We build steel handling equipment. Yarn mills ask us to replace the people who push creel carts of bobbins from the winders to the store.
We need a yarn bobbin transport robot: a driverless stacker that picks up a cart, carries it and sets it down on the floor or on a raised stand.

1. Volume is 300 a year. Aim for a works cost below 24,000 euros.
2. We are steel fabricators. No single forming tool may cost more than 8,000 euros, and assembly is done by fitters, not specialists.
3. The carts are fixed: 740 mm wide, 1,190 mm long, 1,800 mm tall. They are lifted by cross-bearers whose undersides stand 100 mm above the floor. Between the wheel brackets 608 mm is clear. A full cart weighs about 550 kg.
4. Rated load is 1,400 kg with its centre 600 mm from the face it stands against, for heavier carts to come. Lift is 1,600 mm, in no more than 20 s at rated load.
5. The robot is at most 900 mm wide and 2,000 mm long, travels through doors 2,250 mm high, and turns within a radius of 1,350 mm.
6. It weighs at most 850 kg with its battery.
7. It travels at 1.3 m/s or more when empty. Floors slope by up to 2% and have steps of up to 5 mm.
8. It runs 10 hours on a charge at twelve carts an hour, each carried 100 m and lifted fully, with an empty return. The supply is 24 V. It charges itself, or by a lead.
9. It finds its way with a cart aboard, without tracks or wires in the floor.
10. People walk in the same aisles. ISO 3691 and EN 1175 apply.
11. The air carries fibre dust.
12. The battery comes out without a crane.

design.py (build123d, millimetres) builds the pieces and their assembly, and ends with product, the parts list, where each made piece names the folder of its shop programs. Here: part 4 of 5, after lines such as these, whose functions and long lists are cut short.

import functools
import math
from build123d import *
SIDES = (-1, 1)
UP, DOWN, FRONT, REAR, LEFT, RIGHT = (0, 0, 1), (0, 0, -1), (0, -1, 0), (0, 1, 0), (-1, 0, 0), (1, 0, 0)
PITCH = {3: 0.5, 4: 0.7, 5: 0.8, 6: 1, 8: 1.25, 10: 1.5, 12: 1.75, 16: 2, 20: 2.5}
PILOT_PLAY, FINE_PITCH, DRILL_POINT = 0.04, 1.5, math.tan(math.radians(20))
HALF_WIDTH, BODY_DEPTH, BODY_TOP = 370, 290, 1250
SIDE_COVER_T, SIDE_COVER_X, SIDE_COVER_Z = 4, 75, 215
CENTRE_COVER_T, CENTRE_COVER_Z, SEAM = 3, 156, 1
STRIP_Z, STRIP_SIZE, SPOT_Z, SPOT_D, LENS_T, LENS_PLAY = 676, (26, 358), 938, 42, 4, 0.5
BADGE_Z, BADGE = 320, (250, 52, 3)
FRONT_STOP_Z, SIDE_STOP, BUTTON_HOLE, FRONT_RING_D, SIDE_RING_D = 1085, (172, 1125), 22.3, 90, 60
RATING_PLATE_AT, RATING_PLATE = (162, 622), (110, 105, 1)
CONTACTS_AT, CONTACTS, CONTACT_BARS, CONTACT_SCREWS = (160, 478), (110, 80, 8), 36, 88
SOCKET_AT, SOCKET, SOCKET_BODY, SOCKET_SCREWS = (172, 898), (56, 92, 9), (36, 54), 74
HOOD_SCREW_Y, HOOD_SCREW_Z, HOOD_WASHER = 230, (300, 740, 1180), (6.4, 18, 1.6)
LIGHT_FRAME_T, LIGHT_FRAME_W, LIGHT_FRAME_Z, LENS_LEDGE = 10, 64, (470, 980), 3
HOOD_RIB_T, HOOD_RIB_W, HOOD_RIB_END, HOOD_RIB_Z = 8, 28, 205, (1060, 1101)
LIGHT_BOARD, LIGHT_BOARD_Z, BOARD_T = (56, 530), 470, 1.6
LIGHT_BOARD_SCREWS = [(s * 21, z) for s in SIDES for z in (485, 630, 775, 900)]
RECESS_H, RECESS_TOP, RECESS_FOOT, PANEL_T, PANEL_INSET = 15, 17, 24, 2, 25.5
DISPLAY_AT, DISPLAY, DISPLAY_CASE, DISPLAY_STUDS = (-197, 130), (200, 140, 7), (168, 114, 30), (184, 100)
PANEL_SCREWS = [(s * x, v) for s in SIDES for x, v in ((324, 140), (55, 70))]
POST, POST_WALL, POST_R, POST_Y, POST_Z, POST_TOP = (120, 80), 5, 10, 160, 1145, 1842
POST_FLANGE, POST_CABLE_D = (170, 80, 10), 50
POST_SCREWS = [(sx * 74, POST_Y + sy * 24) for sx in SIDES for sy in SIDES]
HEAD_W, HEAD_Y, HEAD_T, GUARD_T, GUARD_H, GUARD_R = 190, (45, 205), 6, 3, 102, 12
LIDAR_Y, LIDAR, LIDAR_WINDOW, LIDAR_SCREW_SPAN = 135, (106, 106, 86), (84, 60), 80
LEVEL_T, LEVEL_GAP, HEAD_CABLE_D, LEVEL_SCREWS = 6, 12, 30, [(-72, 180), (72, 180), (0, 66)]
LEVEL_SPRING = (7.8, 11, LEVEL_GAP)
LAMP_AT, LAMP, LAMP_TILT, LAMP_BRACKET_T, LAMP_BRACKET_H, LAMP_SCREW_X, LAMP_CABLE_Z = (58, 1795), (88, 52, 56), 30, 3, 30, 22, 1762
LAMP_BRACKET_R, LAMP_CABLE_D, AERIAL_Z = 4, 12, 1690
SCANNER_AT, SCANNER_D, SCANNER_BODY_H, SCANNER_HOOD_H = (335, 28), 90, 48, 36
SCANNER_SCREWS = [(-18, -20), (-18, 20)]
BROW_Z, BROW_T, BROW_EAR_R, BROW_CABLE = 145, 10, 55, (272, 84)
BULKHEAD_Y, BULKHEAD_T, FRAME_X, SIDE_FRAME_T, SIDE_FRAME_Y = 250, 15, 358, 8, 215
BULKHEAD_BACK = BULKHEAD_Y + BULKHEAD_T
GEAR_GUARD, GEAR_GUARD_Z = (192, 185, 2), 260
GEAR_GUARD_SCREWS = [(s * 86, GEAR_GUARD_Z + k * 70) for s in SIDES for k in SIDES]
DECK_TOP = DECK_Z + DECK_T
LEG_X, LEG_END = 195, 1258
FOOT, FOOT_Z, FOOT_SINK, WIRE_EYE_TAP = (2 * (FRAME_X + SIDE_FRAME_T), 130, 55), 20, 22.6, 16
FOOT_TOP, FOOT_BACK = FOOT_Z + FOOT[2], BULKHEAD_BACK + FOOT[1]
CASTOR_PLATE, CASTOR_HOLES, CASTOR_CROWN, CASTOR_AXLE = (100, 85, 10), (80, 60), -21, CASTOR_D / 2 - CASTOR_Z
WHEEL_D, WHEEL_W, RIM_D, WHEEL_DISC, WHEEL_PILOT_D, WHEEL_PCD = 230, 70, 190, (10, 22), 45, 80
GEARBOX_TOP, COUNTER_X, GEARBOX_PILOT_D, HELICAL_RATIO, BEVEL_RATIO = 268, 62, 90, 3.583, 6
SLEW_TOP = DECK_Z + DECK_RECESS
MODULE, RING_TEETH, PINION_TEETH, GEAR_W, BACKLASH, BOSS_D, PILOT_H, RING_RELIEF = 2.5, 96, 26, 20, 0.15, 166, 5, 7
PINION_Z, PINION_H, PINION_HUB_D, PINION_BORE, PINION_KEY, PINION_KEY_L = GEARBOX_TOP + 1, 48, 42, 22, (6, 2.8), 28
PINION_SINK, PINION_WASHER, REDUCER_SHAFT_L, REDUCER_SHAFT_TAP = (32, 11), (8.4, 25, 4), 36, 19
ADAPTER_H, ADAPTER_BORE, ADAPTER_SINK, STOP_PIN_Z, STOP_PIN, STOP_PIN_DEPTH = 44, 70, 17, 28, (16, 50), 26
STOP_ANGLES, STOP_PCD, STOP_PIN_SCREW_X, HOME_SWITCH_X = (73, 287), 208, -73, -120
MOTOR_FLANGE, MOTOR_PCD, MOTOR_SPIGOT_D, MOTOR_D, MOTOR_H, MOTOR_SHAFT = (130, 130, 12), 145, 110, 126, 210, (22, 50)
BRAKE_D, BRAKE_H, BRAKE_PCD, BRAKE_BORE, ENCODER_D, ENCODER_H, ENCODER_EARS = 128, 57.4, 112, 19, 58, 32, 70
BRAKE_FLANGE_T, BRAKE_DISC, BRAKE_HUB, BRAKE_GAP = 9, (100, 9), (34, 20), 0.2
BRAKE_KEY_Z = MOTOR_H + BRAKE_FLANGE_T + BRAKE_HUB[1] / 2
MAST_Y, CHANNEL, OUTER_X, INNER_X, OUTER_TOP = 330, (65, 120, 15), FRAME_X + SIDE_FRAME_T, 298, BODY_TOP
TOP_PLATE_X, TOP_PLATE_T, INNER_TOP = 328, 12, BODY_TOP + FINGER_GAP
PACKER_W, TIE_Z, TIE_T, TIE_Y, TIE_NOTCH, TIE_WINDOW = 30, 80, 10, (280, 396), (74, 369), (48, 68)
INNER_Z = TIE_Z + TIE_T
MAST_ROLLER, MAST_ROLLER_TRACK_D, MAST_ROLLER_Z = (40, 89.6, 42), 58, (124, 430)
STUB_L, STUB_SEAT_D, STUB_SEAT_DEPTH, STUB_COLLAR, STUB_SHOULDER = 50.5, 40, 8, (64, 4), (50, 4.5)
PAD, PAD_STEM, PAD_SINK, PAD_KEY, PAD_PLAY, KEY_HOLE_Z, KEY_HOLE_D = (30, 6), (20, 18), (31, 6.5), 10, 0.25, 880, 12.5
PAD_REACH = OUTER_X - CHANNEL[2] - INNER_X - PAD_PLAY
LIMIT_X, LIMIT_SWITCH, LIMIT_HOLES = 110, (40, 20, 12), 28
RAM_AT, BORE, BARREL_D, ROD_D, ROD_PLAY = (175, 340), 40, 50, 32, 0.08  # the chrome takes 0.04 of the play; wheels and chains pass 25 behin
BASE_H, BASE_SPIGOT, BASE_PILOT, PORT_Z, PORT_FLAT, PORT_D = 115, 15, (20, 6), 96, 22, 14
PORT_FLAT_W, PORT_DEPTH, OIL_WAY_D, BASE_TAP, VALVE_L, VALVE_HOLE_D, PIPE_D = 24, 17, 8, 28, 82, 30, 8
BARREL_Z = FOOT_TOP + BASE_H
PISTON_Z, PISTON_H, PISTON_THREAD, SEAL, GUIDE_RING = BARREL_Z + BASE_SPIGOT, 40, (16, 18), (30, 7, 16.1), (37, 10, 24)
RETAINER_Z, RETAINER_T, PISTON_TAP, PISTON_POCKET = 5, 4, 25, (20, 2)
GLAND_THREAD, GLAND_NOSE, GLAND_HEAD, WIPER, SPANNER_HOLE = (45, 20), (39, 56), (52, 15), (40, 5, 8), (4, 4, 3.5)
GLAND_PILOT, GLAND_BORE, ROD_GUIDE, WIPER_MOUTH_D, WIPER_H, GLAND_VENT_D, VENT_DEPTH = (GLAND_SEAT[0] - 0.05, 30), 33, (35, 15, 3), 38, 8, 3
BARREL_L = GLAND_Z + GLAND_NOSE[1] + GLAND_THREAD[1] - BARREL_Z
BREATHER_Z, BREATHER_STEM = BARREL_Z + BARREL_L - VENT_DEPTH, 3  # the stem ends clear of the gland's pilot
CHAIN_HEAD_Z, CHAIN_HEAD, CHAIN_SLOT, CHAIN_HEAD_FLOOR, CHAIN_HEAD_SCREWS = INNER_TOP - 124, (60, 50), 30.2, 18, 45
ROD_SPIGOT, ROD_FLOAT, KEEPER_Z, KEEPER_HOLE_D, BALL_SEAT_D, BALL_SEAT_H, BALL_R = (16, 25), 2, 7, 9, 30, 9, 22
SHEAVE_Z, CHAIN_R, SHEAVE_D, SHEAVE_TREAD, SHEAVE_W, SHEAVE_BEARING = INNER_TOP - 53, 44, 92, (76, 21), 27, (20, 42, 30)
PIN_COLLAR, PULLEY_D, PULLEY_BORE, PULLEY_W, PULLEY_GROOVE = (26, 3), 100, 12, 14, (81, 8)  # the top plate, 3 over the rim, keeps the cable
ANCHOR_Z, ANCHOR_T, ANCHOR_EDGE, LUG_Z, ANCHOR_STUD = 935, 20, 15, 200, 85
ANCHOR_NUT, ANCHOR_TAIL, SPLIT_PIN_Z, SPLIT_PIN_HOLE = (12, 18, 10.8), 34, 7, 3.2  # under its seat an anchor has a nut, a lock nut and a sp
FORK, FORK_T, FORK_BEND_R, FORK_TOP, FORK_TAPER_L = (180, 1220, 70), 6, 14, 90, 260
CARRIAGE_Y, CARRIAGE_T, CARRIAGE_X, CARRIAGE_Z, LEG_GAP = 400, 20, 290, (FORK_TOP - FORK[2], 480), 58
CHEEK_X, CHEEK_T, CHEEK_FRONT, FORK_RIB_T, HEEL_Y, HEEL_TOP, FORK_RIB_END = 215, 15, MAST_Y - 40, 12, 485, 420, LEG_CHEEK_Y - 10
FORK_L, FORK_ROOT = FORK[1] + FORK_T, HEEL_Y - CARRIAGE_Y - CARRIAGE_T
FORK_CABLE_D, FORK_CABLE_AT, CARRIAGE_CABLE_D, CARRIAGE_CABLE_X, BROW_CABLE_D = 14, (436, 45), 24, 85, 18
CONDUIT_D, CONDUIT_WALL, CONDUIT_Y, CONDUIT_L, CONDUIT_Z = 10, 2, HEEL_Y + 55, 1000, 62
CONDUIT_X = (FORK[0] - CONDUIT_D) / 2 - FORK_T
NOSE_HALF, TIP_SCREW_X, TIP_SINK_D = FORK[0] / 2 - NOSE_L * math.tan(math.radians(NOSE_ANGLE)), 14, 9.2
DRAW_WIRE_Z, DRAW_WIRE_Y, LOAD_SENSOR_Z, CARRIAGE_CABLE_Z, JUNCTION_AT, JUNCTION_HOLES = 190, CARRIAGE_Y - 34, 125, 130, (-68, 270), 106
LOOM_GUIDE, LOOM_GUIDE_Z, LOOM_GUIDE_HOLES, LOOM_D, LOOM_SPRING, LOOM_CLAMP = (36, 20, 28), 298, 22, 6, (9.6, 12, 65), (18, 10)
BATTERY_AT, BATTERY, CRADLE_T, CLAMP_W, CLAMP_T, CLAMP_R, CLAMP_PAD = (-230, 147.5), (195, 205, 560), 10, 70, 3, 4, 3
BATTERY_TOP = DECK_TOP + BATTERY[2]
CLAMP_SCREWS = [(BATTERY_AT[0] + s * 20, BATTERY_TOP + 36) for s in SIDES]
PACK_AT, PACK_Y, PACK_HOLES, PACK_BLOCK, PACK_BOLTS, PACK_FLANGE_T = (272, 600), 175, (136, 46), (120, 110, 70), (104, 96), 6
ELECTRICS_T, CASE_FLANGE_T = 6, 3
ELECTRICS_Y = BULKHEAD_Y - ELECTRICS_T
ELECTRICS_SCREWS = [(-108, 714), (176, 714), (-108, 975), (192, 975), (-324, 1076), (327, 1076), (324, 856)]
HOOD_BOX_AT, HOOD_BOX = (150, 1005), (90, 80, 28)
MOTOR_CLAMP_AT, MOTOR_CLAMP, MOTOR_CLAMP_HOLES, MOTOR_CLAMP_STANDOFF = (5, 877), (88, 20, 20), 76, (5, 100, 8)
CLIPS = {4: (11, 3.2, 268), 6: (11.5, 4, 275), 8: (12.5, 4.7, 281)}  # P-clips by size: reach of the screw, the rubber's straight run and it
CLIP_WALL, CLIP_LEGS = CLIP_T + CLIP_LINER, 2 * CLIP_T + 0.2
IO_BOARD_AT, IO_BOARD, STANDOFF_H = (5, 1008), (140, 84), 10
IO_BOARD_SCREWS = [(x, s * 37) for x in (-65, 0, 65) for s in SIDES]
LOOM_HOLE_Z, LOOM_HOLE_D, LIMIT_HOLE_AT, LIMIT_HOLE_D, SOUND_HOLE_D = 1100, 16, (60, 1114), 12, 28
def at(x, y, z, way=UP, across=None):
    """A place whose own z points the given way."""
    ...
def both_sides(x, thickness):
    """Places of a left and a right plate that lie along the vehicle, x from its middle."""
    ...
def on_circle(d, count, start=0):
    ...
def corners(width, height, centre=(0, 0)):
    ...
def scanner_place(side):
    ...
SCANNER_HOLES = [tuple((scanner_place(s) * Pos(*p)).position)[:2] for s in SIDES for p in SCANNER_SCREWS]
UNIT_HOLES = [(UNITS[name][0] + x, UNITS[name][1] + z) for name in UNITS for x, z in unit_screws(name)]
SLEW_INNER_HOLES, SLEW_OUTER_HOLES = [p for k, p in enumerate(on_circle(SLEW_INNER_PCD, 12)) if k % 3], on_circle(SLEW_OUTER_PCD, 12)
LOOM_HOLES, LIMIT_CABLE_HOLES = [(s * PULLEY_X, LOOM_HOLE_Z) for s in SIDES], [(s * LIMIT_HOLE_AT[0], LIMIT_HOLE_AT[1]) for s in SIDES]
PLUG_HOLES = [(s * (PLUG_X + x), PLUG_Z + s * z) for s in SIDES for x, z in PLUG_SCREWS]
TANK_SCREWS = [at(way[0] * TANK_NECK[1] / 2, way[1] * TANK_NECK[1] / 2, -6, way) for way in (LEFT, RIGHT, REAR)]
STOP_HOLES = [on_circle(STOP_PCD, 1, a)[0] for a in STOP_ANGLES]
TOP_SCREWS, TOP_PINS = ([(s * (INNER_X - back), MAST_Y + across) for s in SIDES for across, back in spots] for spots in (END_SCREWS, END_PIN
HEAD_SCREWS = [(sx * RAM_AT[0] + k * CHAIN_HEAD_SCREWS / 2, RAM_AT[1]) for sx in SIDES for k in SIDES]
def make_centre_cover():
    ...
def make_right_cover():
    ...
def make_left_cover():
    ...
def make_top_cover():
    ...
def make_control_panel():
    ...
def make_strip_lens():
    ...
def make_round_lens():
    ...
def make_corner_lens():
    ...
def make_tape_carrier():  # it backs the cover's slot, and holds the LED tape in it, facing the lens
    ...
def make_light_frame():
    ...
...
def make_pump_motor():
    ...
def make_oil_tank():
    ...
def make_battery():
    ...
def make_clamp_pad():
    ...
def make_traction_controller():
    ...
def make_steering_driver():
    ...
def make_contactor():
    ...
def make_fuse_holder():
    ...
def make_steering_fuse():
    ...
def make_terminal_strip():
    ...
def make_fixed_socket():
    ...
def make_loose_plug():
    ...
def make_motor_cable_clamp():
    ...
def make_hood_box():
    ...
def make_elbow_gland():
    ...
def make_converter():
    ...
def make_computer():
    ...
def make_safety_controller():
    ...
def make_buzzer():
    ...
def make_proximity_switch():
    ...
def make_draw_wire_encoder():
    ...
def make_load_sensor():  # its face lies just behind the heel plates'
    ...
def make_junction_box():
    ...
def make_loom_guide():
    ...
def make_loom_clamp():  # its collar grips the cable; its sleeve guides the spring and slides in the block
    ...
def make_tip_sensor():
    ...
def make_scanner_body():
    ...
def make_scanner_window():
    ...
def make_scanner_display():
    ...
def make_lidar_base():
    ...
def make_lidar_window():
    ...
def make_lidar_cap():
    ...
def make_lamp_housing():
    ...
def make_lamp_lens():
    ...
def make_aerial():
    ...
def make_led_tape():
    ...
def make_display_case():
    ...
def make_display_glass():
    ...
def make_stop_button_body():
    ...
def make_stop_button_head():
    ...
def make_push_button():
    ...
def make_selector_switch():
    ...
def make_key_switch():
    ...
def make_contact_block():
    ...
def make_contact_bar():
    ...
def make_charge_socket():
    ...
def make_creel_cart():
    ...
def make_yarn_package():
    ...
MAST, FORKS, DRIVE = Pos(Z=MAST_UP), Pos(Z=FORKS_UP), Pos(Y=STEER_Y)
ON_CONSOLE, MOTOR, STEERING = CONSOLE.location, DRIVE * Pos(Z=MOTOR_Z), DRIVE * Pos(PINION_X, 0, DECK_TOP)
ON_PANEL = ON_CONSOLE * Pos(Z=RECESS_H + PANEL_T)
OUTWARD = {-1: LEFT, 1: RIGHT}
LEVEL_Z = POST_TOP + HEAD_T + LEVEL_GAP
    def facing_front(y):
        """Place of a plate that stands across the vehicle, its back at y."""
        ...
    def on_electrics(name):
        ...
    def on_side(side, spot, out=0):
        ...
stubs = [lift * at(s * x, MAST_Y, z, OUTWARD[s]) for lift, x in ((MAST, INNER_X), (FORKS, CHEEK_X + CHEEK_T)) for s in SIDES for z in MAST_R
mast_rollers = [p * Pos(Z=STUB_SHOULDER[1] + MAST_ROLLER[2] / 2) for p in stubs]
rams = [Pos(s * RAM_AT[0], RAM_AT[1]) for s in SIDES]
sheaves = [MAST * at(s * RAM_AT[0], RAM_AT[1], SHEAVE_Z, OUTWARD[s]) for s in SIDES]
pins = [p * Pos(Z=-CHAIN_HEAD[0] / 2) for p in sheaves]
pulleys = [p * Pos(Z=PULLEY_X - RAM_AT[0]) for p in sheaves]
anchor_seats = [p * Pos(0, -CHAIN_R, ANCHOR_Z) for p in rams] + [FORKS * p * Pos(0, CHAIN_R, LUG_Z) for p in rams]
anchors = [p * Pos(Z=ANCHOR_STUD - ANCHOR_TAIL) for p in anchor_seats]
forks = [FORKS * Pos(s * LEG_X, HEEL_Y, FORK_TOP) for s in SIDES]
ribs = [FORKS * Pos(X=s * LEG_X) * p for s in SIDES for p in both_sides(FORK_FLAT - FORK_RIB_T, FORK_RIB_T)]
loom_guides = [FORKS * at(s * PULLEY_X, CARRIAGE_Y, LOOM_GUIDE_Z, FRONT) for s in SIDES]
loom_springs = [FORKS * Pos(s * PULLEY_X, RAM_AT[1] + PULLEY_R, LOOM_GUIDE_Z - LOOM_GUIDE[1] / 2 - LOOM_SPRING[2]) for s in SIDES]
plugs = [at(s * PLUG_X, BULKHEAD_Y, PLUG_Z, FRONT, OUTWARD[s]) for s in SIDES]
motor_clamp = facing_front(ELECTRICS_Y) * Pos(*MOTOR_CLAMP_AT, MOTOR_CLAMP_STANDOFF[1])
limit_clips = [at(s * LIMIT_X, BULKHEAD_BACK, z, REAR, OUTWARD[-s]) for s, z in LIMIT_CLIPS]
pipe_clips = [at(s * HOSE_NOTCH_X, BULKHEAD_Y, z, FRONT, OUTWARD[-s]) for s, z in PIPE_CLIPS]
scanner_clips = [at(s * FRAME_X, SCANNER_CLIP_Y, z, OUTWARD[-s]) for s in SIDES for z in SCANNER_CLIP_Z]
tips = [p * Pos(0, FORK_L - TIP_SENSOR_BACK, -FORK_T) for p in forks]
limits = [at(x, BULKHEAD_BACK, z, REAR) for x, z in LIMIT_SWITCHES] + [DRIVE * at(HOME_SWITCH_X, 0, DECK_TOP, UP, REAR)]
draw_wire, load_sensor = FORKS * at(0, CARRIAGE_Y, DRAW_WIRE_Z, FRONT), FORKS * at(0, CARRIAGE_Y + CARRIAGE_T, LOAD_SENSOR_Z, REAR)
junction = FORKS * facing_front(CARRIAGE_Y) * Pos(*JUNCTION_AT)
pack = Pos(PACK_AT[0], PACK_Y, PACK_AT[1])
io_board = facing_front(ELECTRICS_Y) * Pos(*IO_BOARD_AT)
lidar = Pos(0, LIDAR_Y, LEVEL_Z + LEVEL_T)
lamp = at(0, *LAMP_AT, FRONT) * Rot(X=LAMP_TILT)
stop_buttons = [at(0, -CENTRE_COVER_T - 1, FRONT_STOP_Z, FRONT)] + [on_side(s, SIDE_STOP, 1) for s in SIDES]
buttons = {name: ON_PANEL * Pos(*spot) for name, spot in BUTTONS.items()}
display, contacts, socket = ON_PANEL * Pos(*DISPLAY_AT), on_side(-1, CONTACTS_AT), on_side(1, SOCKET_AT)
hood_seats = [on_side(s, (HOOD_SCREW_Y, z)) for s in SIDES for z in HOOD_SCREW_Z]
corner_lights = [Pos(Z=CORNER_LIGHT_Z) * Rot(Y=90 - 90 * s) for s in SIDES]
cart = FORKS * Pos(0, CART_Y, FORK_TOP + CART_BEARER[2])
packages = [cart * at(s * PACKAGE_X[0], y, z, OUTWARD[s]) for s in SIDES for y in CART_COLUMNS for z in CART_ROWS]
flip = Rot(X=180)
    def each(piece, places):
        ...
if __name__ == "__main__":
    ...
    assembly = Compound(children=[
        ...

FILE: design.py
        *each(make_cap_screw(8, 90), [MOTOR * Pos(x, y, -ADAPTER_SINK) for x, y in SLEW_INNER_HOLES]),  # Drive unit screw
        DRIVE * at(STOP_PIN_DEPTH - BOSS_D / 2, 0, SLEW_TOP + STOP_PIN_Z, LEFT) * make_dowel(),  # Steering stop pin-1
        DRIVE * Pos(STOP_PIN_SCREW_X, 0, SLEW_TOP + STOP_PIN_Z + STOP_PIN[0] / 2 + 8) * make_set_screw(6, 8),  # Stop pin set screw, thread lock-1
        *each(make_cap_screw(12, 16), [DRIVE * Pos(x, y, DECK_TOP) for x, y in STOP_HOLES]),  # Steering stop screw
        MOTOR * make_traction_motor_housing(),  # Traction motor housing-1
        MOTOR * Pos(Z=MOTOR_H / 2) * make_traction_stator(),  # Traction stator-1
        MOTOR * make_traction_rotor(),  # Traction rotor-1
        *each(make_ring(25.06, 52, 15), [MOTOR * Pos(Z=z) for z in (4, MOTOR_H - 21)]),  # Traction motor bearing
        MOTOR * at(MOTOR_SHAFT[0] / 2 - 3.5, 0, 22 - MOTOR_SHAFT[1], RIGHT, UP) * make_key(6, 32),  # Motor key-1
        *each(make_cap_screw(8, 25), [MOTOR * Pos(x, y, MOTOR_FLANGE[2]) for x, y in on_circle(MOTOR_PCD, 4, 45)]),  # Motor screw
        MOTOR * at(BRAKE_BORE / 2 - 3.5, 0, BRAKE_KEY_Z, RIGHT, UP) * make_key(6, BRAKE_HUB[1]),  # Brake key-1
        MOTOR * Pos(Z=MOTOR_H) * make_brake_flange(),  # Brake flange-1
        MOTOR * Pos(Z=MOTOR_H) * make_brake_disc(),  # Brake disc-1
        MOTOR * Pos(Z=MOTOR_H) * make_brake_body(),  # Brake body-1
        *each(make_cap_screw(6, 70), [MOTOR * Pos(x, y, MOTOR_H + BRAKE_H) for x, y in on_circle(BRAKE_PCD, 3, 90)]),  # Brake screw
        MOTOR * Pos(Z=MOTOR_H + BRAKE_H) * make_traction_encoder(),  # Traction encoder-1
        *each(make_cap_screw(4, 8), [MOTOR * Pos(s * ENCODER_EARS / 2, 0, MOTOR_H + BRAKE_H + 2) for s in SIDES]),  # Encoder screw, thread lock
        facing_front(BULKHEAD_BACK + GEAR_GUARD[2]) * make_gear_guard(),  # Gear guard-1
        *each(make_button_screw(6, 12), [at(x, BULKHEAD_BACK + GEAR_GUARD[2], z, REAR) for x, z in GEAR_GUARD_SCREWS]),  # Guard screw, thread lock

        *each(make_inner_channel(), [MAST * at(s * INNER_X, MAST_Y, INNER_Z, UP, (0, s, 0)) for s in SIDES]),  # Inner channel
        MAST * Pos(Z=TIE_Z) * make_mast_tie(),  # Mast tie-1
        MAST * Pos(Z=INNER_TOP) * make_top_plate(),  # Top plate-1
        *each(make_cap_screw(8, 25), [MAST * Pos(x, y, INNER_TOP + TOP_PLATE_T) for x, y in TOP_SCREWS + HEAD_SCREWS]),  # Top plate screw, thread lock
        *each(make_spring_pin(), [MAST * Pos(x, y, INNER_TOP + TOP_PLATE_T) for x, y in TOP_PINS]),  # Top plate pin
        *each(make_stub_axle(), stubs),  # Stub axle
        *each(make_inner_race(MAST_ROLLER[0], MAST_ROLLER_TRACK_D, MAST_ROLLER[2]), mast_rollers),  # Mast roller inner ring
        *each(make_outer_race(MAST_ROLLER[1], MAST_ROLLER_TRACK_D, MAST_ROLLER[2]), mast_rollers),  # Mast roller
        *each(make_circlip(MAST_ROLLER[0]), [p * Pos(Z=MAST_ROLLER[2] / 2 + 0.05) for p in mast_rollers]),  # Mast roller circlip
        *each(make_thrust_pad(), [p * Pos(Z=PAD_REACH - PAD[1]) for p in stubs]),  # Thrust pad
        *each(make_cylinder_base(), [p * Pos(Z=FOOT_TOP) for p in rams]),  # Cylinder base
        *each(make_cylinder_barrel(), [p * Pos(Z=BARREL_Z) for p in rams]),  # Cylinder barrel
        *each(make_cylinder_gland(), [p * at(0, 0, BARREL_Z + BARREL_L) for p in rams]),  # Cylinder gland
        *each(make_rod_wiper(), [p * Pos(Z=BARREL_Z + BARREL_L + WIPER[2]) for p in rams]),  # Rod wiper
        *each(make_guide_ring(ROD_D + 0.02, *ROD_GUIDE[:2]), [p * Pos(Z=BARREL_Z + BARREL_L - ROD_GUIDE[2] - 0.15) * flip for p in rams]),  # Rod guide ring
        *each(make_countersunk_screw(10, 70), [p * at(0, 0, FOOT_Z + 0.1, DOWN) for p in rams]),  # Cylinder screw
        *each(make_burst_valve(), [p * at(0, -PORT_FLAT, FOOT_TOP + PORT_Z, FRONT) for p in rams]),  # Burst valve
        *each(make_breather(), [p * at(-BARREL_D / 2, 0, BREATHER_Z, LEFT) for p in rams]),  # Cylinder breather
        *each(make_piston(), [MAST * p * Pos(Z=PISTON_Z) for p in rams]),  # Piston
        *each(make_u_cup(SEAL[0] - 0.04, BORE, SEAL[1]), [MAST * p * Pos(Z=PISTON_Z + SEAL[2] - SEAL[1]) for p in rams]),  # Piston seal
        *each(make_seal_retainer(), [MAST * p * Pos(Z=PISTON_Z + RETAINER_Z) for p in rams]),  # Seal retainer
        *each(make_circlip(30), [MAST * p * Pos(Z=PISTON_Z + RETAINER_Z - 1.55) for p in rams]),  # Piston circlip
        *each(make_guide_ring(GUIDE_RING[0], BORE - 0.04, GUIDE_RING[1]), [MAST * p * Pos(Z=PISTON_Z + GUIDE_RING[2] + 0.15) for p in rams]),  # Piston guide ring
        *each(make_piston_rod(), [MAST * p * Pos(Z=PISTON_Z + PISTON_H) for p in rams]),  # Piston rod
        *each(make_spherical_washer(), [MAST * p * Pos(Z=CHAIN_HEAD_Z - BALL_SEAT_H) for p in rams]),  # Spherical washer
        *each(make_conical_seat(), [MAST * p * Pos(Z=CHAIN_HEAD_Z - BALL_SEAT_H) for p in rams]),  # Conical seat washer
        *each(make_chain_head(), [MAST * p * Pos(Z=CHAIN_HEAD_Z) for p in rams]),  # Chain head
        *each(make_cap_screw(5, 50), [MAST * p * at(0, CHAIN_HEAD[1] / 2, CHAIN_HEAD_Z + KEEPER_Z, REAR) for p in rams]),  # Rod keeper screw
        *each(make_chain_wheel(), sheaves),  # Chain wheel
        *each(make_inner_race(SHEAVE_BEARING[0], 30, SHEAVE_BEARING[2]), sheaves),  # Chain wheel bearing inner ring
        *each(make_outer_race(SHEAVE_BEARING[1], 30, SHEAVE_BEARING[2]), sheaves),  # Chain wheel bearing outer ring
        *each(make_chain_wheel_pin(), pins),  # Chain wheel pin
        *each(make_set_screw(6, 12), [Pos(p.position) * at(CHAIN_HEAD_SCREWS / 2, SHEAVE_BEARING[0] / 2 + 12, 0, REAR) for p in sheaves]),  # Pin set screw, thread lock
        *each(make_circlip(20), [p * Pos(Z=CHAIN_HEAD[0] + 0.25) for p in pins]),  # Pin circlip
        *each(make_cable_pulley(), pulleys),  # Cable pulley
        *each(make_circlip(12), [p * Pos(Z=-PULLEY_W / 2 - 1.2) for p in pulleys]),  # Pulley circlip
        *each(make_chain_anchor(), anchors),  # Chain anchor
        *each(make_nut(*ANCHOR_NUT), [p * q for p in anchor_seats for q in (Pos(Z=ANCHOR_T), flip)]),  # Anchor nut
        *each(make_nut(*ANCHOR_NUT), [p * Pos(Z=-ANCHOR_NUT[2]) * flip for p in anchor_seats]),  # Anchor lock nut
        *each(make_split_pin(), [p * at(ANCHOR_NUT[0] / 2, 0, SPLIT_PIN_Z - ANCHOR_TAIL, RIGHT) for p in anchor_seats]),  # Anchor split pin

        FORKS * facing_front(CARRIAGE_Y + CARRIAGE_T) * make_carriage_plate(),  # Carriage plate-1
        *each(make_carriage_cheek(), [FORKS * p for p in both_sides(CHEEK_X, CHEEK_T)]),  # Carriage cheek
        *each(make_anchor_lug(), anchor_seats[2:]),  # Anchor lug
        *each(make_fork_rib(), ribs),  # Fork rib
        *each(make_fork(), forks),  # Fork
        *each(make_fork_tip(), [p * Pos(0, FORK_L, -FORK_T) for p in forks]),  # Fork tip
        *each(make_fork_conduit(), [FORKS * at(s * (LEG_X - CONDUIT_X), CONDUIT_Y, CONDUIT_Z, REAR) for s in SIDES]),  # Fork conduit
        *each(make_heel_rib(), ribs),  # Heel rib
        *each(make_grommet(FORK_CABLE_D, FORK_T, 7), [FORKS * at(s * (LEG_X - (FORK[0] - FORK_T) / 2), *FORK_CABLE_AT, OUTWARD[-s]) for s in SIDES]),  # Fork grommet
        *each(make_grommet(CARRIAGE_CABLE_D, CARRIAGE_T, 16), [FORKS * at(s * CARRIAGE_CABLE_X, CARRIAGE_Y + CARRIAGE_T / 2, CARRIAGE_CABLE_Z, FRONT) for s in SIDES]),  # Carriage grommet
        *each(make_loom_guide(), loom_guides),  # Loom guide
        *each(make_cap_screw(5, 35), [p * Pos(s * LOOM_GUIDE_HOLES / 2, 0, LOOM_GUIDE[2]) for p in loom_guides for s in SIDES]),  # Loom guide screw
        *each(make_ring(*LOOM_SPRING), loom_springs),  # Loom spring
        *each(make_loom_clamp(), loom_springs),  # Loom clamp
        *each(make_heel_plate(), [p * at(0, FORK_T, 0, FRONT) for p in forks]),  # Heel plate
        *each(make_fork_nose(), [p * Pos(0, FORK_L, -FORK_T) for p in forks]),  # Fork nose
        *each(make_tip_sensor(), tips),  # Fork tip sensor
        *each(make_countersunk_screw(4, 12), [p * Pos(s * TIP_SCREW_X, 0, FORK_T - 0.12) for p in tips for s in SIDES]),  # Tip sensor screw
        draw_wire * make_draw_wire_encoder(),  # Draw-wire encoder-1
        load_sensor * make_load_sensor(),  # Load sensor-1
        *each(make_cap_screw(5, 12), [draw_wire * Pos(s * 40, -25, 4) for s in SIDES] + [load_sensor * Pos(s * 24, 0, 4) for s in SIDES]),  # Carriage sensor screw
        junction * make_junction_box(),  # Junction box-1
        *each(make_cap_screw(5, 12), [junction * Pos(s * JUNCTION_HOLES / 2, 0, 4) for s in SIDES]),  # Junction box screw
        Pos(0, DRAW_WIRE_Y, FOOT_TOP) * make_eye_bolt(6, 12, 12, 18, 10),  # Wire eye-1
        *each(make_proximity_switch(), limits),  # Limit switch
        *each(make_cap_screw(4, 16), [p * Pos(s * LIMIT_HOLES / 2, 0, LIMIT_SWITCH[2] - 4) for p in limits for s in SIDES]),  # Limit switch screw

        pack * make_pump_block(),  # Pump block-1
        pack * Pos(Z=PACK_BLOCK[2] / 2) * make_pump_motor(),  # Pump motor-1
        pack * Pos(Z=-PACK_BLOCK[2] / 2) * make_oil_tank(),  # Oil tank-1
        *each(make_button_screw(5, 12), [pack * Pos(Z=-PACK_BLOCK[2] / 2) * p for p in TANK_SCREWS]),  # Tank screw
        *each(make_cap_screw(6, 16), [pack * Pos(x, y, PACK_BLOCK[2] / 2 + PACK_FLANGE_T) for x, y in corners(*PACK_BOLTS)]),  # Pump flange screw
        *each(make_cap_screw(8, 20), [at(x, BULKHEAD_Y - 12, z, FRONT) for x, z in corners(*PACK_HOLES, PACK_AT)]),  # Power pack screw
        Pos(*BATTERY_AT, DECK_TOP) * make_battery(),  # Battery-1
        Pos(*BATTERY_AT, BATTERY_TOP) * make_clamp_pad(),  # Clamp pad-1
        Pos(BATTERY_AT[0], BULKHEAD_Y, BATTERY_TOP + CLAMP_PAD) * make_battery_clamp(),  # Battery clamp-1
        *each(make_cap_screw(8, 12), [at(x, BULKHEAD_Y - CLAMP_T, z, FRONT) for x, z in CLAMP_SCREWS]),  # Clamp screw
        facing_front(BULKHEAD_Y) * make_electrics_plate(),  # Electrics plate-1
        *each(make_cap_screw(6, 16), [at(x, ELECTRICS_Y, z, FRONT) for x, z in ELECTRICS_SCREWS]),  # Electrics plate screw
        on_electrics("traction controller") * make_traction_controller(),  # Traction controller-1
        on_electrics("steering driver") * make_steering_driver(),  # Steering driver-1
        on_electrics("main contactor") * make_contactor(),  # Main contactor-1
        on_electrics("pump contactor") * make_contactor(),  # Pump contactor-1
        on_electrics("charge contactor") * make_contactor(),  # Charge contactor-1
        on_electrics("socket contactor") * make_contactor(),  # Socket contactor-1
        on_electrics("steering fuse") * make_steering_fuse(),  # Steering fuse holder-1
        on_electrics("terminal strip") * make_terminal_strip(),  # Terminal strip-1
        on_electrics("fuse holder") * make_fuse_holder(),  # Fuse holder-1
        on_electrics("converter") * make_converter(),  # Converter-1
        on_electrics("computer") * make_computer(),  # Navigation computer-1
        on_electrics("safety controller") * make_safety_controller(),  # Safety controller-1
        on_electrics("buzzer") * make_buzzer(),  # Buzzer-1
        *each(make_cap_screw(4, 8), [at(x, ELECTRICS_Y - CASE_FLANGE_T, z, FRONT) for x, z in UNIT_HOLES]),  # Unit screw, nylon patch
        plugs[0] * make_fixed_socket(),  # Battery socket-1
        plugs[0] * make_loose_plug(),  # Battery plug-1
        plugs[1] * make_fixed_socket(),  # Hood socket-1
        plugs[1] * make_loose_plug(),  # Hood plug-1
        *each(make_cap_screw(5, 12), [at(x, BULKHEAD_Y - CASE_FLANGE_T, z, FRONT) for x, z in PLUG_HOLES]),  # Socket screw
        *each(make_standoff(*MOTOR_CLAMP_STANDOFF), [motor_clamp * Pos(s * MOTOR_CLAMP_HOLES / 2, 0, -MOTOR_CLAMP_STANDOFF[1]) for s in SIDES]),  # Clamp standoff
        motor_clamp * make_motor_cable_clamp(),  # Motor cable clamp-1
        *each(make_cap_screw(5, 30), [motor_clamp * Pos(s * MOTOR_CLAMP_HOLES / 2, 0, MOTOR_CLAMP[2]) for s in SIDES]),  # Cable clamp screw
        *each(make_p_clip_band(4), limit_clips),  # Limit cable clip
        *each(make_p_clip_liner(4), limit_clips),  # Limit cable clip liner
        *each(make_p_clip_band(PIPE_D), pipe_clips),  # Pipe clip
        *each(make_p_clip_liner(PIPE_D), pipe_clips),  # Pipe clip liner
        *each(make_p_clip_band(LOOM_D), scanner_clips),  # Scanner cable clip
        *each(make_p_clip_liner(LOOM_D), scanner_clips),  # Scanner cable clip liner
        *each(make_cap_screw(5, 8), [p * Pos(CLIPS[d][0], 0, CLIP_LEGS) for d, places in ((4, limit_clips), (PIPE_D, pipe_clips), (LOOM_D, scanner_clips)) for p in places]),  # Clip screw
        *each(make_standoff(3, STANDOFF_H, 5.5), [io_board * Pos(*p) for p in IO_BOARD_SCREWS]),  # Board standoff
        io_board * Pos(Z=STANDOFF_H) * make_io_board(),  # IO board-1
        *each(make_cap_screw(3, 6), [io_board * Pos(*p, STANDOFF_H + BOARD_T) for p in IO_BOARD_SCREWS]),  # Board screw
        *each(make_scanner_body(), [scanner_place(s) for s in SIDES]),  # Safety scanner
        *each(make_scanner_window(), [scanner_place(s) * Pos(Z=-SCANNER_BODY_H) for s in SIDES]),  # Scanner window
        *each(make_scanner_display(), [scanner_place(s) * at(SCANNER_D / 2 - 6, 0, -28, RIGHT) for s in SIDES]),  # Scanner display
        *each(make_cap_screw(5, 16), [Pos(x, y, BROW_Z + BROW_T) for x, y in SCANNER_HOLES]),  # Scanner screw
        *each(make_grommet(BROW_CABLE_D, BROW_T, 13), [Pos(s * BROW_CABLE[0], BROW_CABLE[1], BROW_Z + BROW_T / 2) for s in SIDES]),  # Scanner grommet
        *each(make_grommet(LIMIT_HOLE_D, BULKHEAD_T, 7), [at(x, BULKHEAD_Y + BULKHEAD_T / 2, z, FRONT) for x, z in LIMIT_CABLE_HOLES]),  # Loom grommet
        *each(make_elbow_gland(), [at(x, BULKHEAD_BACK, z, REAR, LEFT) for x, z in LOOM_HOLES]),  # Loom gland

        Pos(Z=POST_Z - POST_FLANGE[2]) * make_post_flange(),  # Post flange-1
        Pos(0, POST_Y, POST_Z) * make_post(),  # Post-1
        *each(make_cap_screw(8, 20), [Pos(x, y, POST_Z) for x, y in POST_SCREWS]),  # Post screw
        Pos(Z=POST_TOP) * make_head_plate(),  # Head plate-1

        Pos(Z=POST_TOP + HEAD_T) * make_head_guard(),  # Head guard-1
        Pos(0, POST_Y, POST_TOP + HEAD_T / 2) * make_grommet(HEAD_CABLE_D, HEAD_T, 22),  # Head grommet-1
        at(0, POST_Y - (POST[1] - POST_WALL) / 2, LAMP_CABLE_Z, FRONT) * make_grommet(LAMP_CABLE_D, POST_WALL, 6),  # Lamp grommet-1
        *each(make_ring(*LEVEL_SPRING), [Pos(x, y, POST_TOP + HEAD_T) for x, y in LEVEL_SCREWS]),  # Levelling spring
        Pos(Z=LEVEL_Z) * make_levelling_plate(),  # Levelling plate-1
        *each(make_cap_screw(6, 30), [Pos(x, y, LEVEL_Z + LEVEL_T) for x, y in LEVEL_SCREWS]),  # Levelling screw
        *each(make_nut(6, 10, 3), [at(x, y, POST_TOP, DOWN) for x, y in LEVEL_SCREWS]),  # Levelling lock nut
        lidar * make_lidar_base(),  # Lidar-1
        lidar * Pos(Z=LIDAR[2]) * make_lidar_window(),  # Lidar window-1
        lidar * Pos(Z=LIDAR[2] + LIDAR_WINDOW[1] - 5) * make_lidar_cap(),  # Lidar cap-1
        *each(make_cap_screw(5, 12), [lidar * at(x, y, -LEVEL_T, DOWN) for x, y in corners(LIDAR_SCREW_SPAN, LIDAR_SCREW_SPAN)]),  # Lidar screw
        Pos(0, POST_Y - POST[1] / 2, LAMP_AT[1]) * make_lamp_bracket(),  # Lamp bracket-1
        *each(make_button_screw(5, 8), [at(s * LAMP_SCREW_X, POST_Y - POST[1] / 2 - LAMP_BRACKET_T, LAMP_AT[1], FRONT) for s in SIDES]),  # Lamp bracket screw
        lamp * make_lamp_housing(),  # Blue spot lamp-1
        lamp * Pos(Z=LAMP[2] / 2 - 3) * make_lamp_lens(),  # Blue lamp lens-1
        *each(make_button_screw(6, 12), [at(s * (LAMP[0] / 2 + LAMP_BRACKET_T), *LAMP_AT, OUTWARD[s]) for s in SIDES]),  # Lamp screw
        at(POST[0] / 2, POST_Y, AERIAL_Z, RIGHT) * make_aerial(),  # Aerial-1

        Pos(Z=CENTRE_COVER_Z) * make_centre_cover(),  # Centre cover-1
        Pos() * make_left_cover(),  # Left cover-1
        Pos() * make_right_cover(),  # Right cover-1
        *each(make_hood_rib(), [Pos(Z=z) for z in HOOD_RIB_Z]),  # Hood rib
        *each(make_ring(*HOOD_WASHER), hood_seats),  # Hood washer
        *each(make_button_screw(6, 12), [p * Pos(Z=HOOD_WASHER[2]) for p in hood_seats]),  # Hood screw
        facing_front(LIGHT_FRAME_T) * make_light_frame(),  # Light frame-1
        facing_front(LIGHT_FRAME_T + BOARD_T) * make_light_board(),  # Light board-1
        *each(make_tapping_screw(), [at(x, LIGHT_FRAME_T + BOARD_T, z, REAR) for x, z in LIGHT_BOARD_SCREWS]),  # Light board screw
        at(0, 0, STRIP_Z, FRONT) * make_strip_lens(),  # Strip lens-1
        at(0, 0, SPOT_Z, FRONT) * make_round_lens(),  # Round lens-1
        *each(make_corner_lens(), corner_lights),  # Corner lens
        *each(make_tape_carrier(), corner_lights),  # Tape carrier
        *each(make_led_tape(), corner_lights),  # Corner LED tape
        at(0, -CENTRE_COVER_T, BADGE_Z, FRONT) * make_badge(),  # Badge-1
        on_side(-1, RATING_PLATE_AT) * make_rating_plate(),  # Rating plate-1
        stop_buttons[0] * Pos(Z=-1) * make_ring(BUTTON_HOLE, FRONT_RING_D, 1),  # Front stop ring-1
        *each(make_ring(BUTTON_HOLE, SIDE_RING_D, 1), [p * Pos(Z=-1) for p in stop_buttons[1:]]),  # Side stop ring
        *each(make_stop_button_body(), stop_buttons),  # Emergency stop button
        *each(make_stop_button_head(), stop_buttons),  # Emergency stop head
        *each(make_ring(22, 29, 6), [p * Pos(Z=-t - 6) for p, t in zip([*stop_buttons, *buttons.values()], [CENTRE_COVER_T + 1] + 2 * [SIDE_COVER_T + 1] + 4 * [PANEL_T])]),  # Button nut
        contacts * make_contact_block(),  # Charging contact block-1
        *each(make_contact_bar(), [contacts * Pos(0, s * CONTACT_BARS / 2, CONTACTS[2]) for s in SIDES]),  # Charging contact bar
        *each(make_nut(8, 13, 6.8), [contacts * at(0, s * CONTACT_BARS / 2, -8, DOWN) for s in SIDES]),  # Terminal nut
        socket * make_charge_socket(),  # Charging socket-1
        at(HALF_WIDTH - SIDE_COVER_T, *HOOD_BOX_AT, LEFT) * make_hood_box(),  # Hood terminal box-1
        *each(make_button_screw(5, 10), [contacts * at(s * CONTACT_SCREWS / 2, 0, -SIDE_COVER_T, DOWN) for s in SIDES] + [socket * at(0, s * SOCKET_SCREWS / 2, -SIDE_COVER_T, DOWN) for s in SIDES]),  # Contact screw
        ON_CONSOLE * make_top_cover(),  # Top cover-1
        ON_CONSOLE * Pos(Z=RECESS_H) * make_control_panel(),  # Control panel-1
        *each(make_button_screw(5, 12), [ON_PANEL * Pos(*p) for p in PANEL_SCREWS]),  # Panel screw
        display * make_display_case(),  # Touch screen-1
        display * Pos(0, 4, DISPLAY[2]) * make_display_glass(),  # Touch screen glass-1
        *each(make_nut(4, 7, 3.2), [display * Pos(*p, -PANEL_T - 3.2) for p in corners(*DISPLAY_STUDS)]),  # Screen nut
        buttons["start"] * make_push_button(),  # Start button-1
        buttons["reset"] * make_push_button(),  # Reset button-1
        buttons["mode"] * make_selector_switch(),  # Mode switch-1
        buttons["key"] * make_key_switch(),  # Key switch-1

        cart * make_creel_cart(),  # Creel cart-1
        *each(make_yarn_package(), packages),  # Yarn package
    ])

    def made(material, finish, **more):
        return {"material": material, "finish": finish, **more}

    def bought(name, finish=None, grams=None, material=None, **more):
        return {"bought": name, **{k: v for k, v in (("finish", finish), ("grams", grams), ("material", material)) if v}, **more}

    def thread(male, d, start, end, pitch=None):
        return {"male": male, "d": d, "pitch": pitch or PITCH[d], "from": list(start), "to": list(end)}

    def tapped(d, points, top, bottom):
        return [thread(False, d, (x, y, top), (x, y, bottom)) for x, y in points]

    def copies(name, numbers):
        return [f"{name}-{k}" for k in (range(1, numbers + 1) if isinstance(numbers, int) else numbers)]

    S355, S235, ALUMINIUM = "structural steel S355", "mild steel S235", "aluminium 6061-T6"
    BLACK, GREY, ZINC = "#1c1d20 paint", "#6f7076 paint", "zinc steel"
    GEARBOX = "vertical helical and bevel gearbox 21.5:1 for a steered drive wheel, 300 N m"
    TRACTION = "AC traction motor 24 V 1.5 kW, 5.3 N m, 2700 rpm, 130 flange"
    SERVO = "servo motor 24 V 400 W with absolute encoder and size 90 planetary reducer 50:1 on taper rollers, 140 N m, 5.5 kN radial"
    SENSING = "two-channel absolute safety encoder for slewing rings, 24 V, with pinion of 18 teeth, module 2.5"
    POWER_PACK = "hydraulic power pack 24 V 2.2 kW, 7.5 l/min, 160 bar, 4 l tank, check, relief and proportional lowering valves"
    SLEWING = "crossed roller slewing bearing 115 x 240 x 28, sealed, static 135 kN"
    CASTOR = "sprung swivel castor, 100 x 36 polyurethane, 300 kg, tapped top plate 100 x 85; two medium die springs ISO 10243, outer 25, free length 64, 53 N/mm"
    SCANNER, NAVIGATOR = "safety laser scanner 24 V 4 W, 270 degrees, 3 m field", "navigation lidar 24 V 10 W, 360 degrees, 30 m"
    BRAKE, STOP = "spring-applied motor brake, size 10 with steel flange and reduced spring set, 13 N m, 24 V 30 W, with encoder seat", "emergency stop switch 22 mm with 40 mm mushroom, twist release, two NC contacts"
    SPOT, SCREEN, PADS = "blue spot LED lamp 24 V 10 W", "touch screen 7 inch, 24 V 8 W", "charging contact plate, 2 poles, 100 A"
    GUIDE_ROLLER, SHEAVE = "mast roller bearing 40 x 89.6 x 42, full complement, static 95 kN", "sheave roller bearing NNF 5004, 20 x 42 x 30, static 52 kN"
    LOAD_ROLLER, DRIVE_WHEEL = "polyurethane load roller 80 x 70, seats 47, 500 kg", "polyurethane drive wheel 230 x 70, 5 holes, 1000 kg"
    ENCODER_SCREW, UNIT_SCREW, GUARD_SCREW = "Encoder screw, thread lock", "Unit screw, nylon patch", "Guard screw, thread lock"
    WHEEL_SCREW, AXLE_SCREW, PIN_SCREW, PINION_SCREW, STOP_PIN_SCREW, DECK_SCREW, TOP_SCREW = (
        f"{name} screw, thread lock" for name in ("Wheel", "Axle set", "Pin set", "Pinion", "Stop pin set", "Deck", "Top plate"))
    BATTERY_PLUG, HOOD_PLUG = "keyed battery connector, 2 poles, 280 A, for 50 mm2, with grip", "keyed modular connector, 3 poles of 100 A and 20 signal contacts, with grip"
    TENSIONER = "mast cable tensioner for a 6 mm cable: guide block, clamping sleeve and compression spring, wire 1.2, outer 12, 24 active coils, free length 100"
    M22 = [thread(True, 22, (0, 0, -16), (0, 0, -0.5), 1.5)]
    SHAFT_END = PINION_Z + PINION_H - REDUCER_SHAFT_L - DECK_TOP

    pieces = {
        **{name: made(S355, BLACK) for name in (
            "Bulkhead", "Side frame", "Base guard", "Brow plate", "Front skirt", "Deck", "Deck wing", "Console rib", "Post shelf", "Console plate", "Battery cradle", "Foot bar", "Leg bar", "Leg cheek",
            "Leg nose", "Mast packer", "Outer channel", "Anchor bracket", "Inner channel", "Mast tie", "Top plate", "Carriage plate", "Carriage cheek", "Anchor lug", "Fork rib",
            "Heel rib", "Fork", "Heel plate", "Fork tip", "Fork nose", "Top shelf", "Cylinder base", "Bogie rocker")},
        **{name: made(S235, BLACK) for name in ("Post flange", "Post", "Head plate", "Head guard", "Lamp bracket", "Gear guard", "Fork conduit")},
        "Roller spacer": made(S235, "blackened steel"), "Roller axle": made("steel C45", "blackened steel"), "Bogie pin": made("steel C45", "blackened steel"), "Seal retainer": made(S235, "blackened steel"), "Battery clamp": made(S235, ZINC),
        "Castor shim": made(S235, ZINC), "Tape carrier": made("ABS", "black plastic"),
        "Ring gear": made("alloy steel 42CrMo4", "blackened steel"), "Steering pinion": made("alloy steel 42CrMo4", "blackened steel"), "Motor adapter": made(ALUMINIUM, "aluminium"),
        "Stub axle": made(S355, "steel", threads=tapped(PAD_STEM[0], [(0, 0)], STUB_L - PAD_SINK[1], 0)),
        "Thrust pad": made("phosphor bronze", "bronze", threads=[thread(True, PAD_STEM[0], (0, 0, -4), (0, 0, -PAD_STEM[1]))]),  # set with thread lock; it runs greased
        "Cable pulley": made("acetal (POM)", "black plastic"),
        "Cylinder barrel": made(S355, BLACK, threads=[thread(False, GLAND_THREAD[0], (0, 0, BARREL_L), (0, 0, BARREL_L - GLAND_THREAD[1] - 1), 1.5)]),
        "Cylinder gland": made("ductile iron", "blackened steel", threads=[thread(True, GLAND_THREAD[0], (0, 0, -3), (0, 0, -GLAND_THREAD[1]), 1.5)]),
        "Piston": made("ductile iron", "steel", threads=tapped(PISTON_THREAD[0], [(0, 0)], PISTON_H, PISTON_H - PISTON_THREAD[1] - 3.5)),
        # the rod's thread and the gland's are set with thread lock
        "Piston rod": made("steel C45", "chrome", threads=[thread(True, PISTON_THREAD[0], (0, 0, -5), (0, 0, -PISTON_THREAD[1]))]),
        "Chain head": made(S355, "blackened steel"),
        "Chain wheel": made("alloy steel 42CrMo4", "blackened steel"), "Chain wheel pin": made("alloy steel 42CrMo4", "blackened steel"),
        "Electrics plate": made("aluminium 5052-H32", "aluminium"), "Levelling plate": made("aluminium 5052-H32", "aluminium"), "Rating plate": made("aluminium 5052-H32", "aluminium"),
        "Control panel": made("aluminium 5052-H32", "#303236 paint"), "IO board": made("FR4", "green"), "Light board": made("FR4", "white"),
        "Centre cover": made("ABS", "#1c1d20 plastic"), "Top cover": made("ABS", "#1c1d20 plastic"), "Light frame": made("ABS", "black plastic"), "Hood rib": made("ABS", "black plastic"),
        "Left cover": made("ABS", GREY), "Right cover": made("ABS", GREY), "Badge": made("acrylic", "#d8d8d4 plastic"),
        **{name: made("acrylic", "#58f0b4 plastic") for name in ("Strip lens", "Round lens", "Corner lens")},

        "Lifting eye": bought("grade 8 eye bolt M12 to the sizes of DIN 580, 1000 kg", ZINC, 163, "steel", threads=[thread(True, 12, (0, 0, -20.5), (0, 0, 0))]),
        "Wire eye": bought("eye screw M6", ZINC, 8, "steel", threads=[thread(True, 6, (0, 0, -12), (0, 0, 0))]),
        "Load roller hub": bought(LOAD_ROLLER, "steel", 830, "steel"), "Load roller tyre": bought(LOAD_ROLLER, "#8a4a22 plastic", 170, "polyurethane 95 shore a"),
        "Roller bearing inner ring": bought("BEARING 6204"), "Roller bearing outer ring": bought("BEARING 6204"),
        "Roller shim": bought("support washer DIN 988 20 x 28 x 2", "steel", 5, "steel"),
        "Bogie bush": bought("wrapped composite bush 20 x 23 x 15", "tin-plated steel", 11.4, "mild steel strip with sintered bronze and PTFE lining"),
        "Castor plate": bought(CASTOR, ZINC, 700, "steel", threads=tapped(8, corners(*CASTOR_HOLES), 0, -CASTOR_PLATE[2])), "Castor fork": bought(CASTOR, ZINC, 700, "steel"),
        "Castor arm": bought(CASTOR, ZINC, 540, "steel"), "Castor spring": bought(CASTOR, "blue paint", 85, "spring steel"), "Castor wheel": bought(CASTOR, "#8a4a22 plastic", 900, "polyurethane on cast iron"),
        "Slewing bearing outer ring": bought(SLEWING, "ground steel", 3970, "bearing steel"), "Slewing bearing inner ring": bought(SLEWING, "ground steel", 2830, "bearing steel"),
        "Steering motor housing": bought(SERVO, "black paint", 2600, "aluminium"), "Steering stator": bought(SERVO, "copper", 700, "steel"),
        "Steering rotor": bought(SERVO, "steel", 450, "steel"), "Steering reducer output": bought(SERVO, "steel", 1450, "steel", threads=tapped(8, [(0, 0)], SHAFT_END, SHAFT_END + REDUCER_SHAFT_TAP)),
        "Pinion washer": bought("heavy washer 8.4 x 25 x 4", "blackened steel", 14, "steel"),
        "Steering encoder": bought(SENSING, "aluminium", 220, "aluminium"), "Encoder pinion": bought(SENSING, "steel", 290, "steel"),
        "Gearbox housing": bought(GEARBOX, "#3a3d42 paint", 11500, "cast iron", threads=tapped(8, SLEW_INNER_HOLES, GEARBOX_TOP, GEARBOX_TOP - 14.5)),
        "Gearbox input": bought(GEARBOX, "steel", 700, "steel"), "Gearbox countershaft": bought(GEARBOX, "steel", 800, "steel"),
        "Gearbox output": bought(GEARBOX, "steel", 2700, "steel", threads=tapped(12, on_circle(WHEEL_PCD, 5), WHEEL_DISC[1], 36)),
        "Gearbox wheel bearing": bought(GEARBOX, "ground steel", 200, "bearing steel"), "Gearbox end bearing": bought(GEARBOX, "ground steel", 150, "bearing steel"),
        "Drive wheel rim": bought(DRIVE_WHEEL, "#3a3d42 paint", 4500, "cast iron"), "Drive tyre": bought(DRIVE_WHEEL, "#8a4a22 plastic", 1100, "polyurethane 95 shore a"),
        "Traction motor housing": bought(TRACTION, "black paint", 3200, "aluminium", threads=tapped(6, on_circle(BRAKE_PCD, 3, 90), MOTOR_H, MOTOR_H - 15)),
        "Traction stator": bought(TRACTION, "copper", 6800, "steel"), "Traction rotor": bought(TRACTION, "steel", 3700, "steel"), "Traction motor bearing": bought(TRACTION, "ground steel", 130, "bearing steel"),
        "Brake body": bought(BRAKE, ZINC, 2340, "steel", threads=tapped(4, [(s * ENCODER_EARS / 2, 0) for s in SIDES], BRAKE_H, BRAKE_H - 10)), "Brake disc": bought(BRAKE, "blackened steel", 255, "steel"),
        "Brake flange": bought(BRAKE, "ground steel", 835, "steel"),
        "Traction encoder": bought("hollow-shaft safety encoder, 1024 lines, two channels, 24 V, bore 10", "aluminium", 250, "aluminium"),
        "Motor key": bought("parallel key DIN6885 A 6 x 6 x 32", "steel", 9, "steel C45"), "Pinion key": bought("parallel key DIN6885 A 6 x 6 x 28", "steel", 8, "steel C45"),
        "Steering stop pin": bought("hardened dowel pin ISO 8734 16 x 50", "ground steel", 78, "bearing steel"),
        "Brake key": bought("parallel key DIN6885 A 6 x 6 x 20", "steel", 5, "steel C45"),
        "Mast roller inner ring": bought(GUIDE_ROLLER, "ground steel", 450, "bearing steel"), "Mast roller": bought(GUIDE_ROLLER, "ground steel", 1080, "bearing steel"),
        "Chain wheel bearing inner ring": bought(SHEAVE, "ground steel", 90, "bearing steel"), "Chain wheel bearing outer ring": bought(SHEAVE, "ground steel", 110, "bearing steel"),
        "Mast roller circlip": bought("shaft circlip DIN 471 40 x 1.75, groove 37.5 x 1.85", "blackened steel", 6, "spring steel", flexible=True),
        "Piston circlip": bought("shaft circlip DIN 471 30 x 1.5, groove 28.6 x 1.6", "blackened steel", 3.2, "spring steel", flexible=True),
        "Spherical washer": bought("spherical washer DIN 6319 C 17", "blackened steel", 12, "steel"), "Conical seat washer": bought("conical seat washer DIN 6319 D 19", "blackened steel", 19, "steel"),
        "Pin circlip": bought("shaft circlip DIN 471 20 x 1.2, groove 19 x 1.3", "blackened steel", 1.3, "spring steel", flexible=True),
        "Pulley circlip": bought("shaft circlip DIN 471 12 x 1, groove 11.5 x 1.1", "blackened steel", 0.5, "spring steel", flexible=True),
        "Rod wiper": bought("rod wiper 32 x 40 x 5, 8 over the lip", "blue plastic", 2, "rubber NBR"), "Piston seal": bought("hydraulic piston seal 30 x 40 x 7, u-cup, 400 bar", "blue plastic", 4, "rubber NBR"),
        "Piston guide ring": bought("split piston guide ring 37 x 40 x 10", "#7a5a3a plastic", 6, "PTFE", flexible=True),
        "Rod guide ring": bought("split rod guide ring 32 x 35 x 15", "#7a5a3a plastic", 7, "PTFE", flexible=True),
        "Top plate pin": bought("slotted spring pin ISO 8752 6 x 30, heavy duty, 26.04 kN", "blackened steel", 3.9, "spring steel"),
        "Anchor split pin": bought("opened split pin ISO1234 3.2 x 20, in 12 mm pin, zinc-plated steel", ZINC, 1.4, "mild steel"),
        "Burst valve": bought("pipe burst valve M14 x 1.5 with cutting-ring union 8L, 250 bar", ZINC, 150, "steel", threads=[thread(True, PORT_D, (0, 0, -12), (0, 0, 0), 1.5)]),
        "Cylinder breather": bought("sintered breather M5, thread 3 long", "brass", 2, "brass", threads=[thread(True, 5, (0, 0, -BREATHER_STEM), (0, 0, 0))]),
        "Chain anchor": bought("anchor bolt M12 for leaf chain LH0844, with pin and cross hole", "blackened steel", 140, "steel", threads=[thread(True, 12, (0, 0, -ANCHOR_STUD), (0, 0, 0))]),
        "Fork tip sensor": bought("photoelectric distance sensor 24 V, 0.5 m", "#2a4a8c plastic", 45, "ABS", threads=tapped(4, [(s * TIP_SCREW_X, 0) for s in SIDES], 0, -9)),
        "Draw-wire encoder": bought("draw-wire absolute safety encoder 2 m, two channels, 24 V", "aluminium", 600, "aluminium"), "Load sensor": bought("inductive load sensor 24 V, 20 mm", "orange plastic", 110, "PBT-GF30"),
        "Limit switch": bought("inductive proximity switch 24 V, 5 mm", "orange plastic", 30, "PBT-GF30"),
        "Junction box": bought("sensor junction box with four M12 sockets, 24 V", "black plastic", 110, "PBT-GF30"),
        "Pump block": bought(POWER_PACK, "aluminium", 4200, "aluminium", threads=tapped(6, corners(*PACK_BOLTS), PACK_BLOCK[2] / 2, PACK_BLOCK[2] / 2 - 14) + [
            thread(False, 5, *[(Pos(Z=-PACK_BLOCK[2] / 2) * p * Pos(Z=z)).position for z in (-3, -16)]) for p in TANK_SCREWS]),
        "Pump motor": bought(POWER_PACK, "black paint", 10500, "steel"), "Oil tank": bought(POWER_PACK, "#d9d2b0 plastic", 3600, "HDPE"),
        "Battery": bought("lithium iron phosphate battery 24 V 180 Ah in a steel case with handles, with protection, thermistors and CAN", "#2c4f86 paint", 55000, "steel"),
        "Clamp pad": bought("self-adhesive rubber pad 60 x 165 x 3", "black rubber", 35, "rubber EPDM"),
        "Traction controller": bought("AC motor controller 24 V 200 A with safe torque off, brake output and CAN", "#22252a plastic", 1400, "aluminium"),
        "Steering driver": bought("servo driver 24 V 20 A, 60 A peak, with safe torque off and CAN", "#30343a paint", 400, "aluminium"),
        "Main contactor": bought("main contactor 250 A with mirror contact, 24 V coil with suppressor", "black plastic", 450, "PA6-GF30"),
        **{f"{name} contactor": bought("contactor 150 A with mirror contact, 24 V coil with suppressor", "black plastic", 430, "PA6-GF30") for name in ("Pump", "Charge", "Socket")},
        "Fuse holder": bought("fuse holder with 200 A drive fuse, 160 A pump fuse, 80 A charge fuse and 10 A control fuse", "#b03020 plastic", 300, "PA6-GF30"),
        "Steering fuse holder": bought("fuse holder with 40 A fuse", "#b03020 plastic", 45, "PA6-GF30"),
        "Terminal strip": bought("terminal strip, 11 four-level spring terminals 1.5 mm2 with bridged supply levels", "grey plastic", 140, "PA6"),
        "Hood terminal box": bought("terminal box 90 x 80 x 28 with three M6 studs and 20 spring terminals", "grey plastic", 170, "ABS"),
        "Battery socket": bought(BATTERY_PLUG, "red plastic", 170, "PC"), "Battery plug": bought(BATTERY_PLUG, "red plastic", 210, "PC"),
        "Hood socket": bought(HOOD_PLUG, "grey plastic", 160, "PC"), "Hood plug": bought(HOOD_PLUG, "grey plastic", 200, "PC"),
        "Motor cable clamp": bought("block clamp for six cables of 4 to 8 mm", "black plastic", 30, "PP"),
        "Clamp standoff": bought("hexagon standoff M5 x 100, male and female", ZINC, 42, "steel", threads=[thread(True, 5, (0, 0, -6), (0, 0, 0)), *tapped(5, [(0, 0)], MOTOR_CLAMP_STANDOFF[1], MOTOR_CLAMP_STANDOFF[1] - 13)]),
        **{f"{name} {part}": bought(f"P-clip {d} mm, band 12 wide, rubber-lined steel, M5", *words, **more)
           for name, d, band, liner in (("Limit cable", 4, 3.9, 0.5), ("Pipe", PIPE_D, 4.9, 0.9), ("Scanner cable", LOOM_D, 4.4, 0.7))
           for part, words, more in (("clip", (ZINC, band, "zinc steel"), {}), ("clip liner", ("black rubber", liner, "rubber"), {"flexible": True}))},
        "Converter": bought("isolated DC converter 24 V to 24 V 150 W with remote on and off", "aluminium", 350, "aluminium"),
        "Navigation computer": bought("fanless navigation computer 24 V 30 W with Ethernet switch, CAN and Wi-Fi", "#8d9299 paint", 1500, "aluminium"),
        "Safety controller": bought("two-channel safety controller 24 V 5 W with speed monitoring", "yellow plastic", 550, "PC"), "Buzzer": bought("warning buzzer 24 V 1 W", "black plastic", 40, "ABS"),
        "Board standoff": bought("hexagon standoff M3 x 10, male and female", "brass", 2, "brass", threads=[thread(True, 3, (0, 0, -6), (0, 0, 0)), thread(False, 3, (0, 0, STANDOFF_H), (0, 0, STANDOFF_H - 7))]),
        "Safety scanner": bought(SCANNER, "#8c7a24 paint", 560, "aluminium", threads=tapped(5, SCANNER_SCREWS, 0, -9)),
        "Scanner window": bought(SCANNER, "black plastic", 100, "PC"), "Scanner display": bought(SCANNER, "#f03030 plastic", 10, "PC"),
        "Hood washer": bought("large washer ISO 7093 M6, 6.4 x 18 x 1.6", "blackened steel", 3, "steel"),
        **{f"{name} grommet": bought(f"cable grommet for a {hole} hole in {wall} plate", "black rubber", grams, "rubber EPDM") for name, hole, wall, grams in (
            ("Head", HEAD_CABLE_D, HEAD_T, 5), ("Lamp", LAMP_CABLE_D, POST_WALL, 1), ("Fork", FORK_CABLE_D, FORK_T, 1.5), ("Carriage", CARRIAGE_CABLE_D, CARRIAGE_T, 7),
            ("Scanner", BROW_CABLE_D, BROW_T, 2), ("Loom", LIMIT_HOLE_D, BULKHEAD_T, 2))},
        "Loom gland": bought("swivel elbow cable gland M16 x 1.5, cable 4 to 8 mm", "black plastic", 12, "PA6", threads=[thread(True, LOOM_HOLE_D, (0, 0, -10), (0, 0, 0), FINE_PITCH)]),
        "Loom guide": bought(TENSIONER, "green plastic", 17, "PP"), "Loom spring": bought(TENSIONER, ZINC, 8, "spring steel"), "Loom clamp": bought(TENSIONER, "black plastic", 4, "PA6"),
        "Levelling spring": bought("compression spring, wire 1.6, outer 11, 3 active coils, free length 16, ground ends", ZINC, 2.3, "spring steel"),
        "Lidar": bought(NAVIGATOR, "#23292c paint", 650, "aluminium", threads=tapped(5, corners(LIDAR_SCREW_SPAN, LIDAR_SCREW_SPAN), 0, 9)),
        "Lidar window": bought(NAVIGATOR, "#c41e3c plastic", 130, "acrylic"), "Lidar cap": bought(NAVIGATOR, "#5a1420 plastic", 20, "ABS"),
        "Blue spot lamp": bought(SPOT, "black paint", 330, "aluminium", threads=[thread(False, 6, (s * LAMP[0] / 2, 0, 0), (s * (LAMP[0] / 2 - 11), 0, 0)) for s in SIDES]),
        "Blue lamp lens": bought(SPOT, "#3050ff plastic", 20, "PC"),
        "Aerial": bought("Wi-Fi stub aerial, M8 stud", "black plastic", 20, "ABS", threads=[thread(True, 8, (0, 0, -8), (0, 0, 0))]),
        "Corner LED tape": bought("self-adhesive LED tape 5 wide, green, 24 V 2 W", "white plastic", 4, "silicone"),
        "Front stop ring": bought("legend disc 90 for a 22 mm stop button", "#d8b020 plastic", 7, "PC"), "Side stop ring": bought("legend disc 60 for a 22 mm stop button", "#d8b020 plastic", 3, "PC"),
        "Emergency stop button": bought(STOP, "black plastic", 40, "PA6", threads=M22), "Emergency stop head": bought(STOP, "#b82018 plastic", 14, "PA6"),
        "Button nut": bought("fixing ring M22 x 1.5", "grey plastic", 4, "PA6", threads=[thread(False, 22, (0, 0, 0), (0, 0, 6), 1.5)]),
        "Charging contact block": bought(PADS, "black plastic", 180, "PA6-GF30", threads=tapped(5, [(s * CONTACT_SCREWS / 2, 0) for s in SIDES], 0, 7)),
        "Charging contact bar": bought(PADS, "nickel", 38, "copper", threads=[thread(True, 8, (0, 0, -CONTACTS[2] - 18), (0, 0, -CONTACTS[2]))]),
        "Charging socket": bought("panel charging socket, 2 poles, 80 A, with 4 pilot contacts", "black plastic", 120, "PC", threads=tapped(5, [(0, s * SOCKET_SCREWS / 2) for s in SIDES], 0, 7)),
        "Touch screen": bought(SCREEN, "#202226 plastic", 560, "PC-ABS", threads=[thread(True, 4, (x, y, -9), (x, y, 0)) for x, y in corners(*DISPLAY_STUDS)]),
        "Touch screen glass": bought(SCREEN, "#4c525c plastic", 40, "glass"),
        "Start button": bought("lit push button 22 mm, 1 NO, 24 V", "#e4e6e2 plastic", 35, "PA6", threads=M22), "Reset button": bought("push button 22 mm, 1 NO", "#1c2c58 plastic", 35, "PA6", threads=M22),
        "Mode switch": bought("selector switch 22 mm, 2 positions, 1 NO", "chrome", 40, "zinc", threads=M22), "Key switch": bought("key switch 22 mm, 2 positions, 1 NO", "#2a2a2c plastic", 60, "zinc", threads=M22),
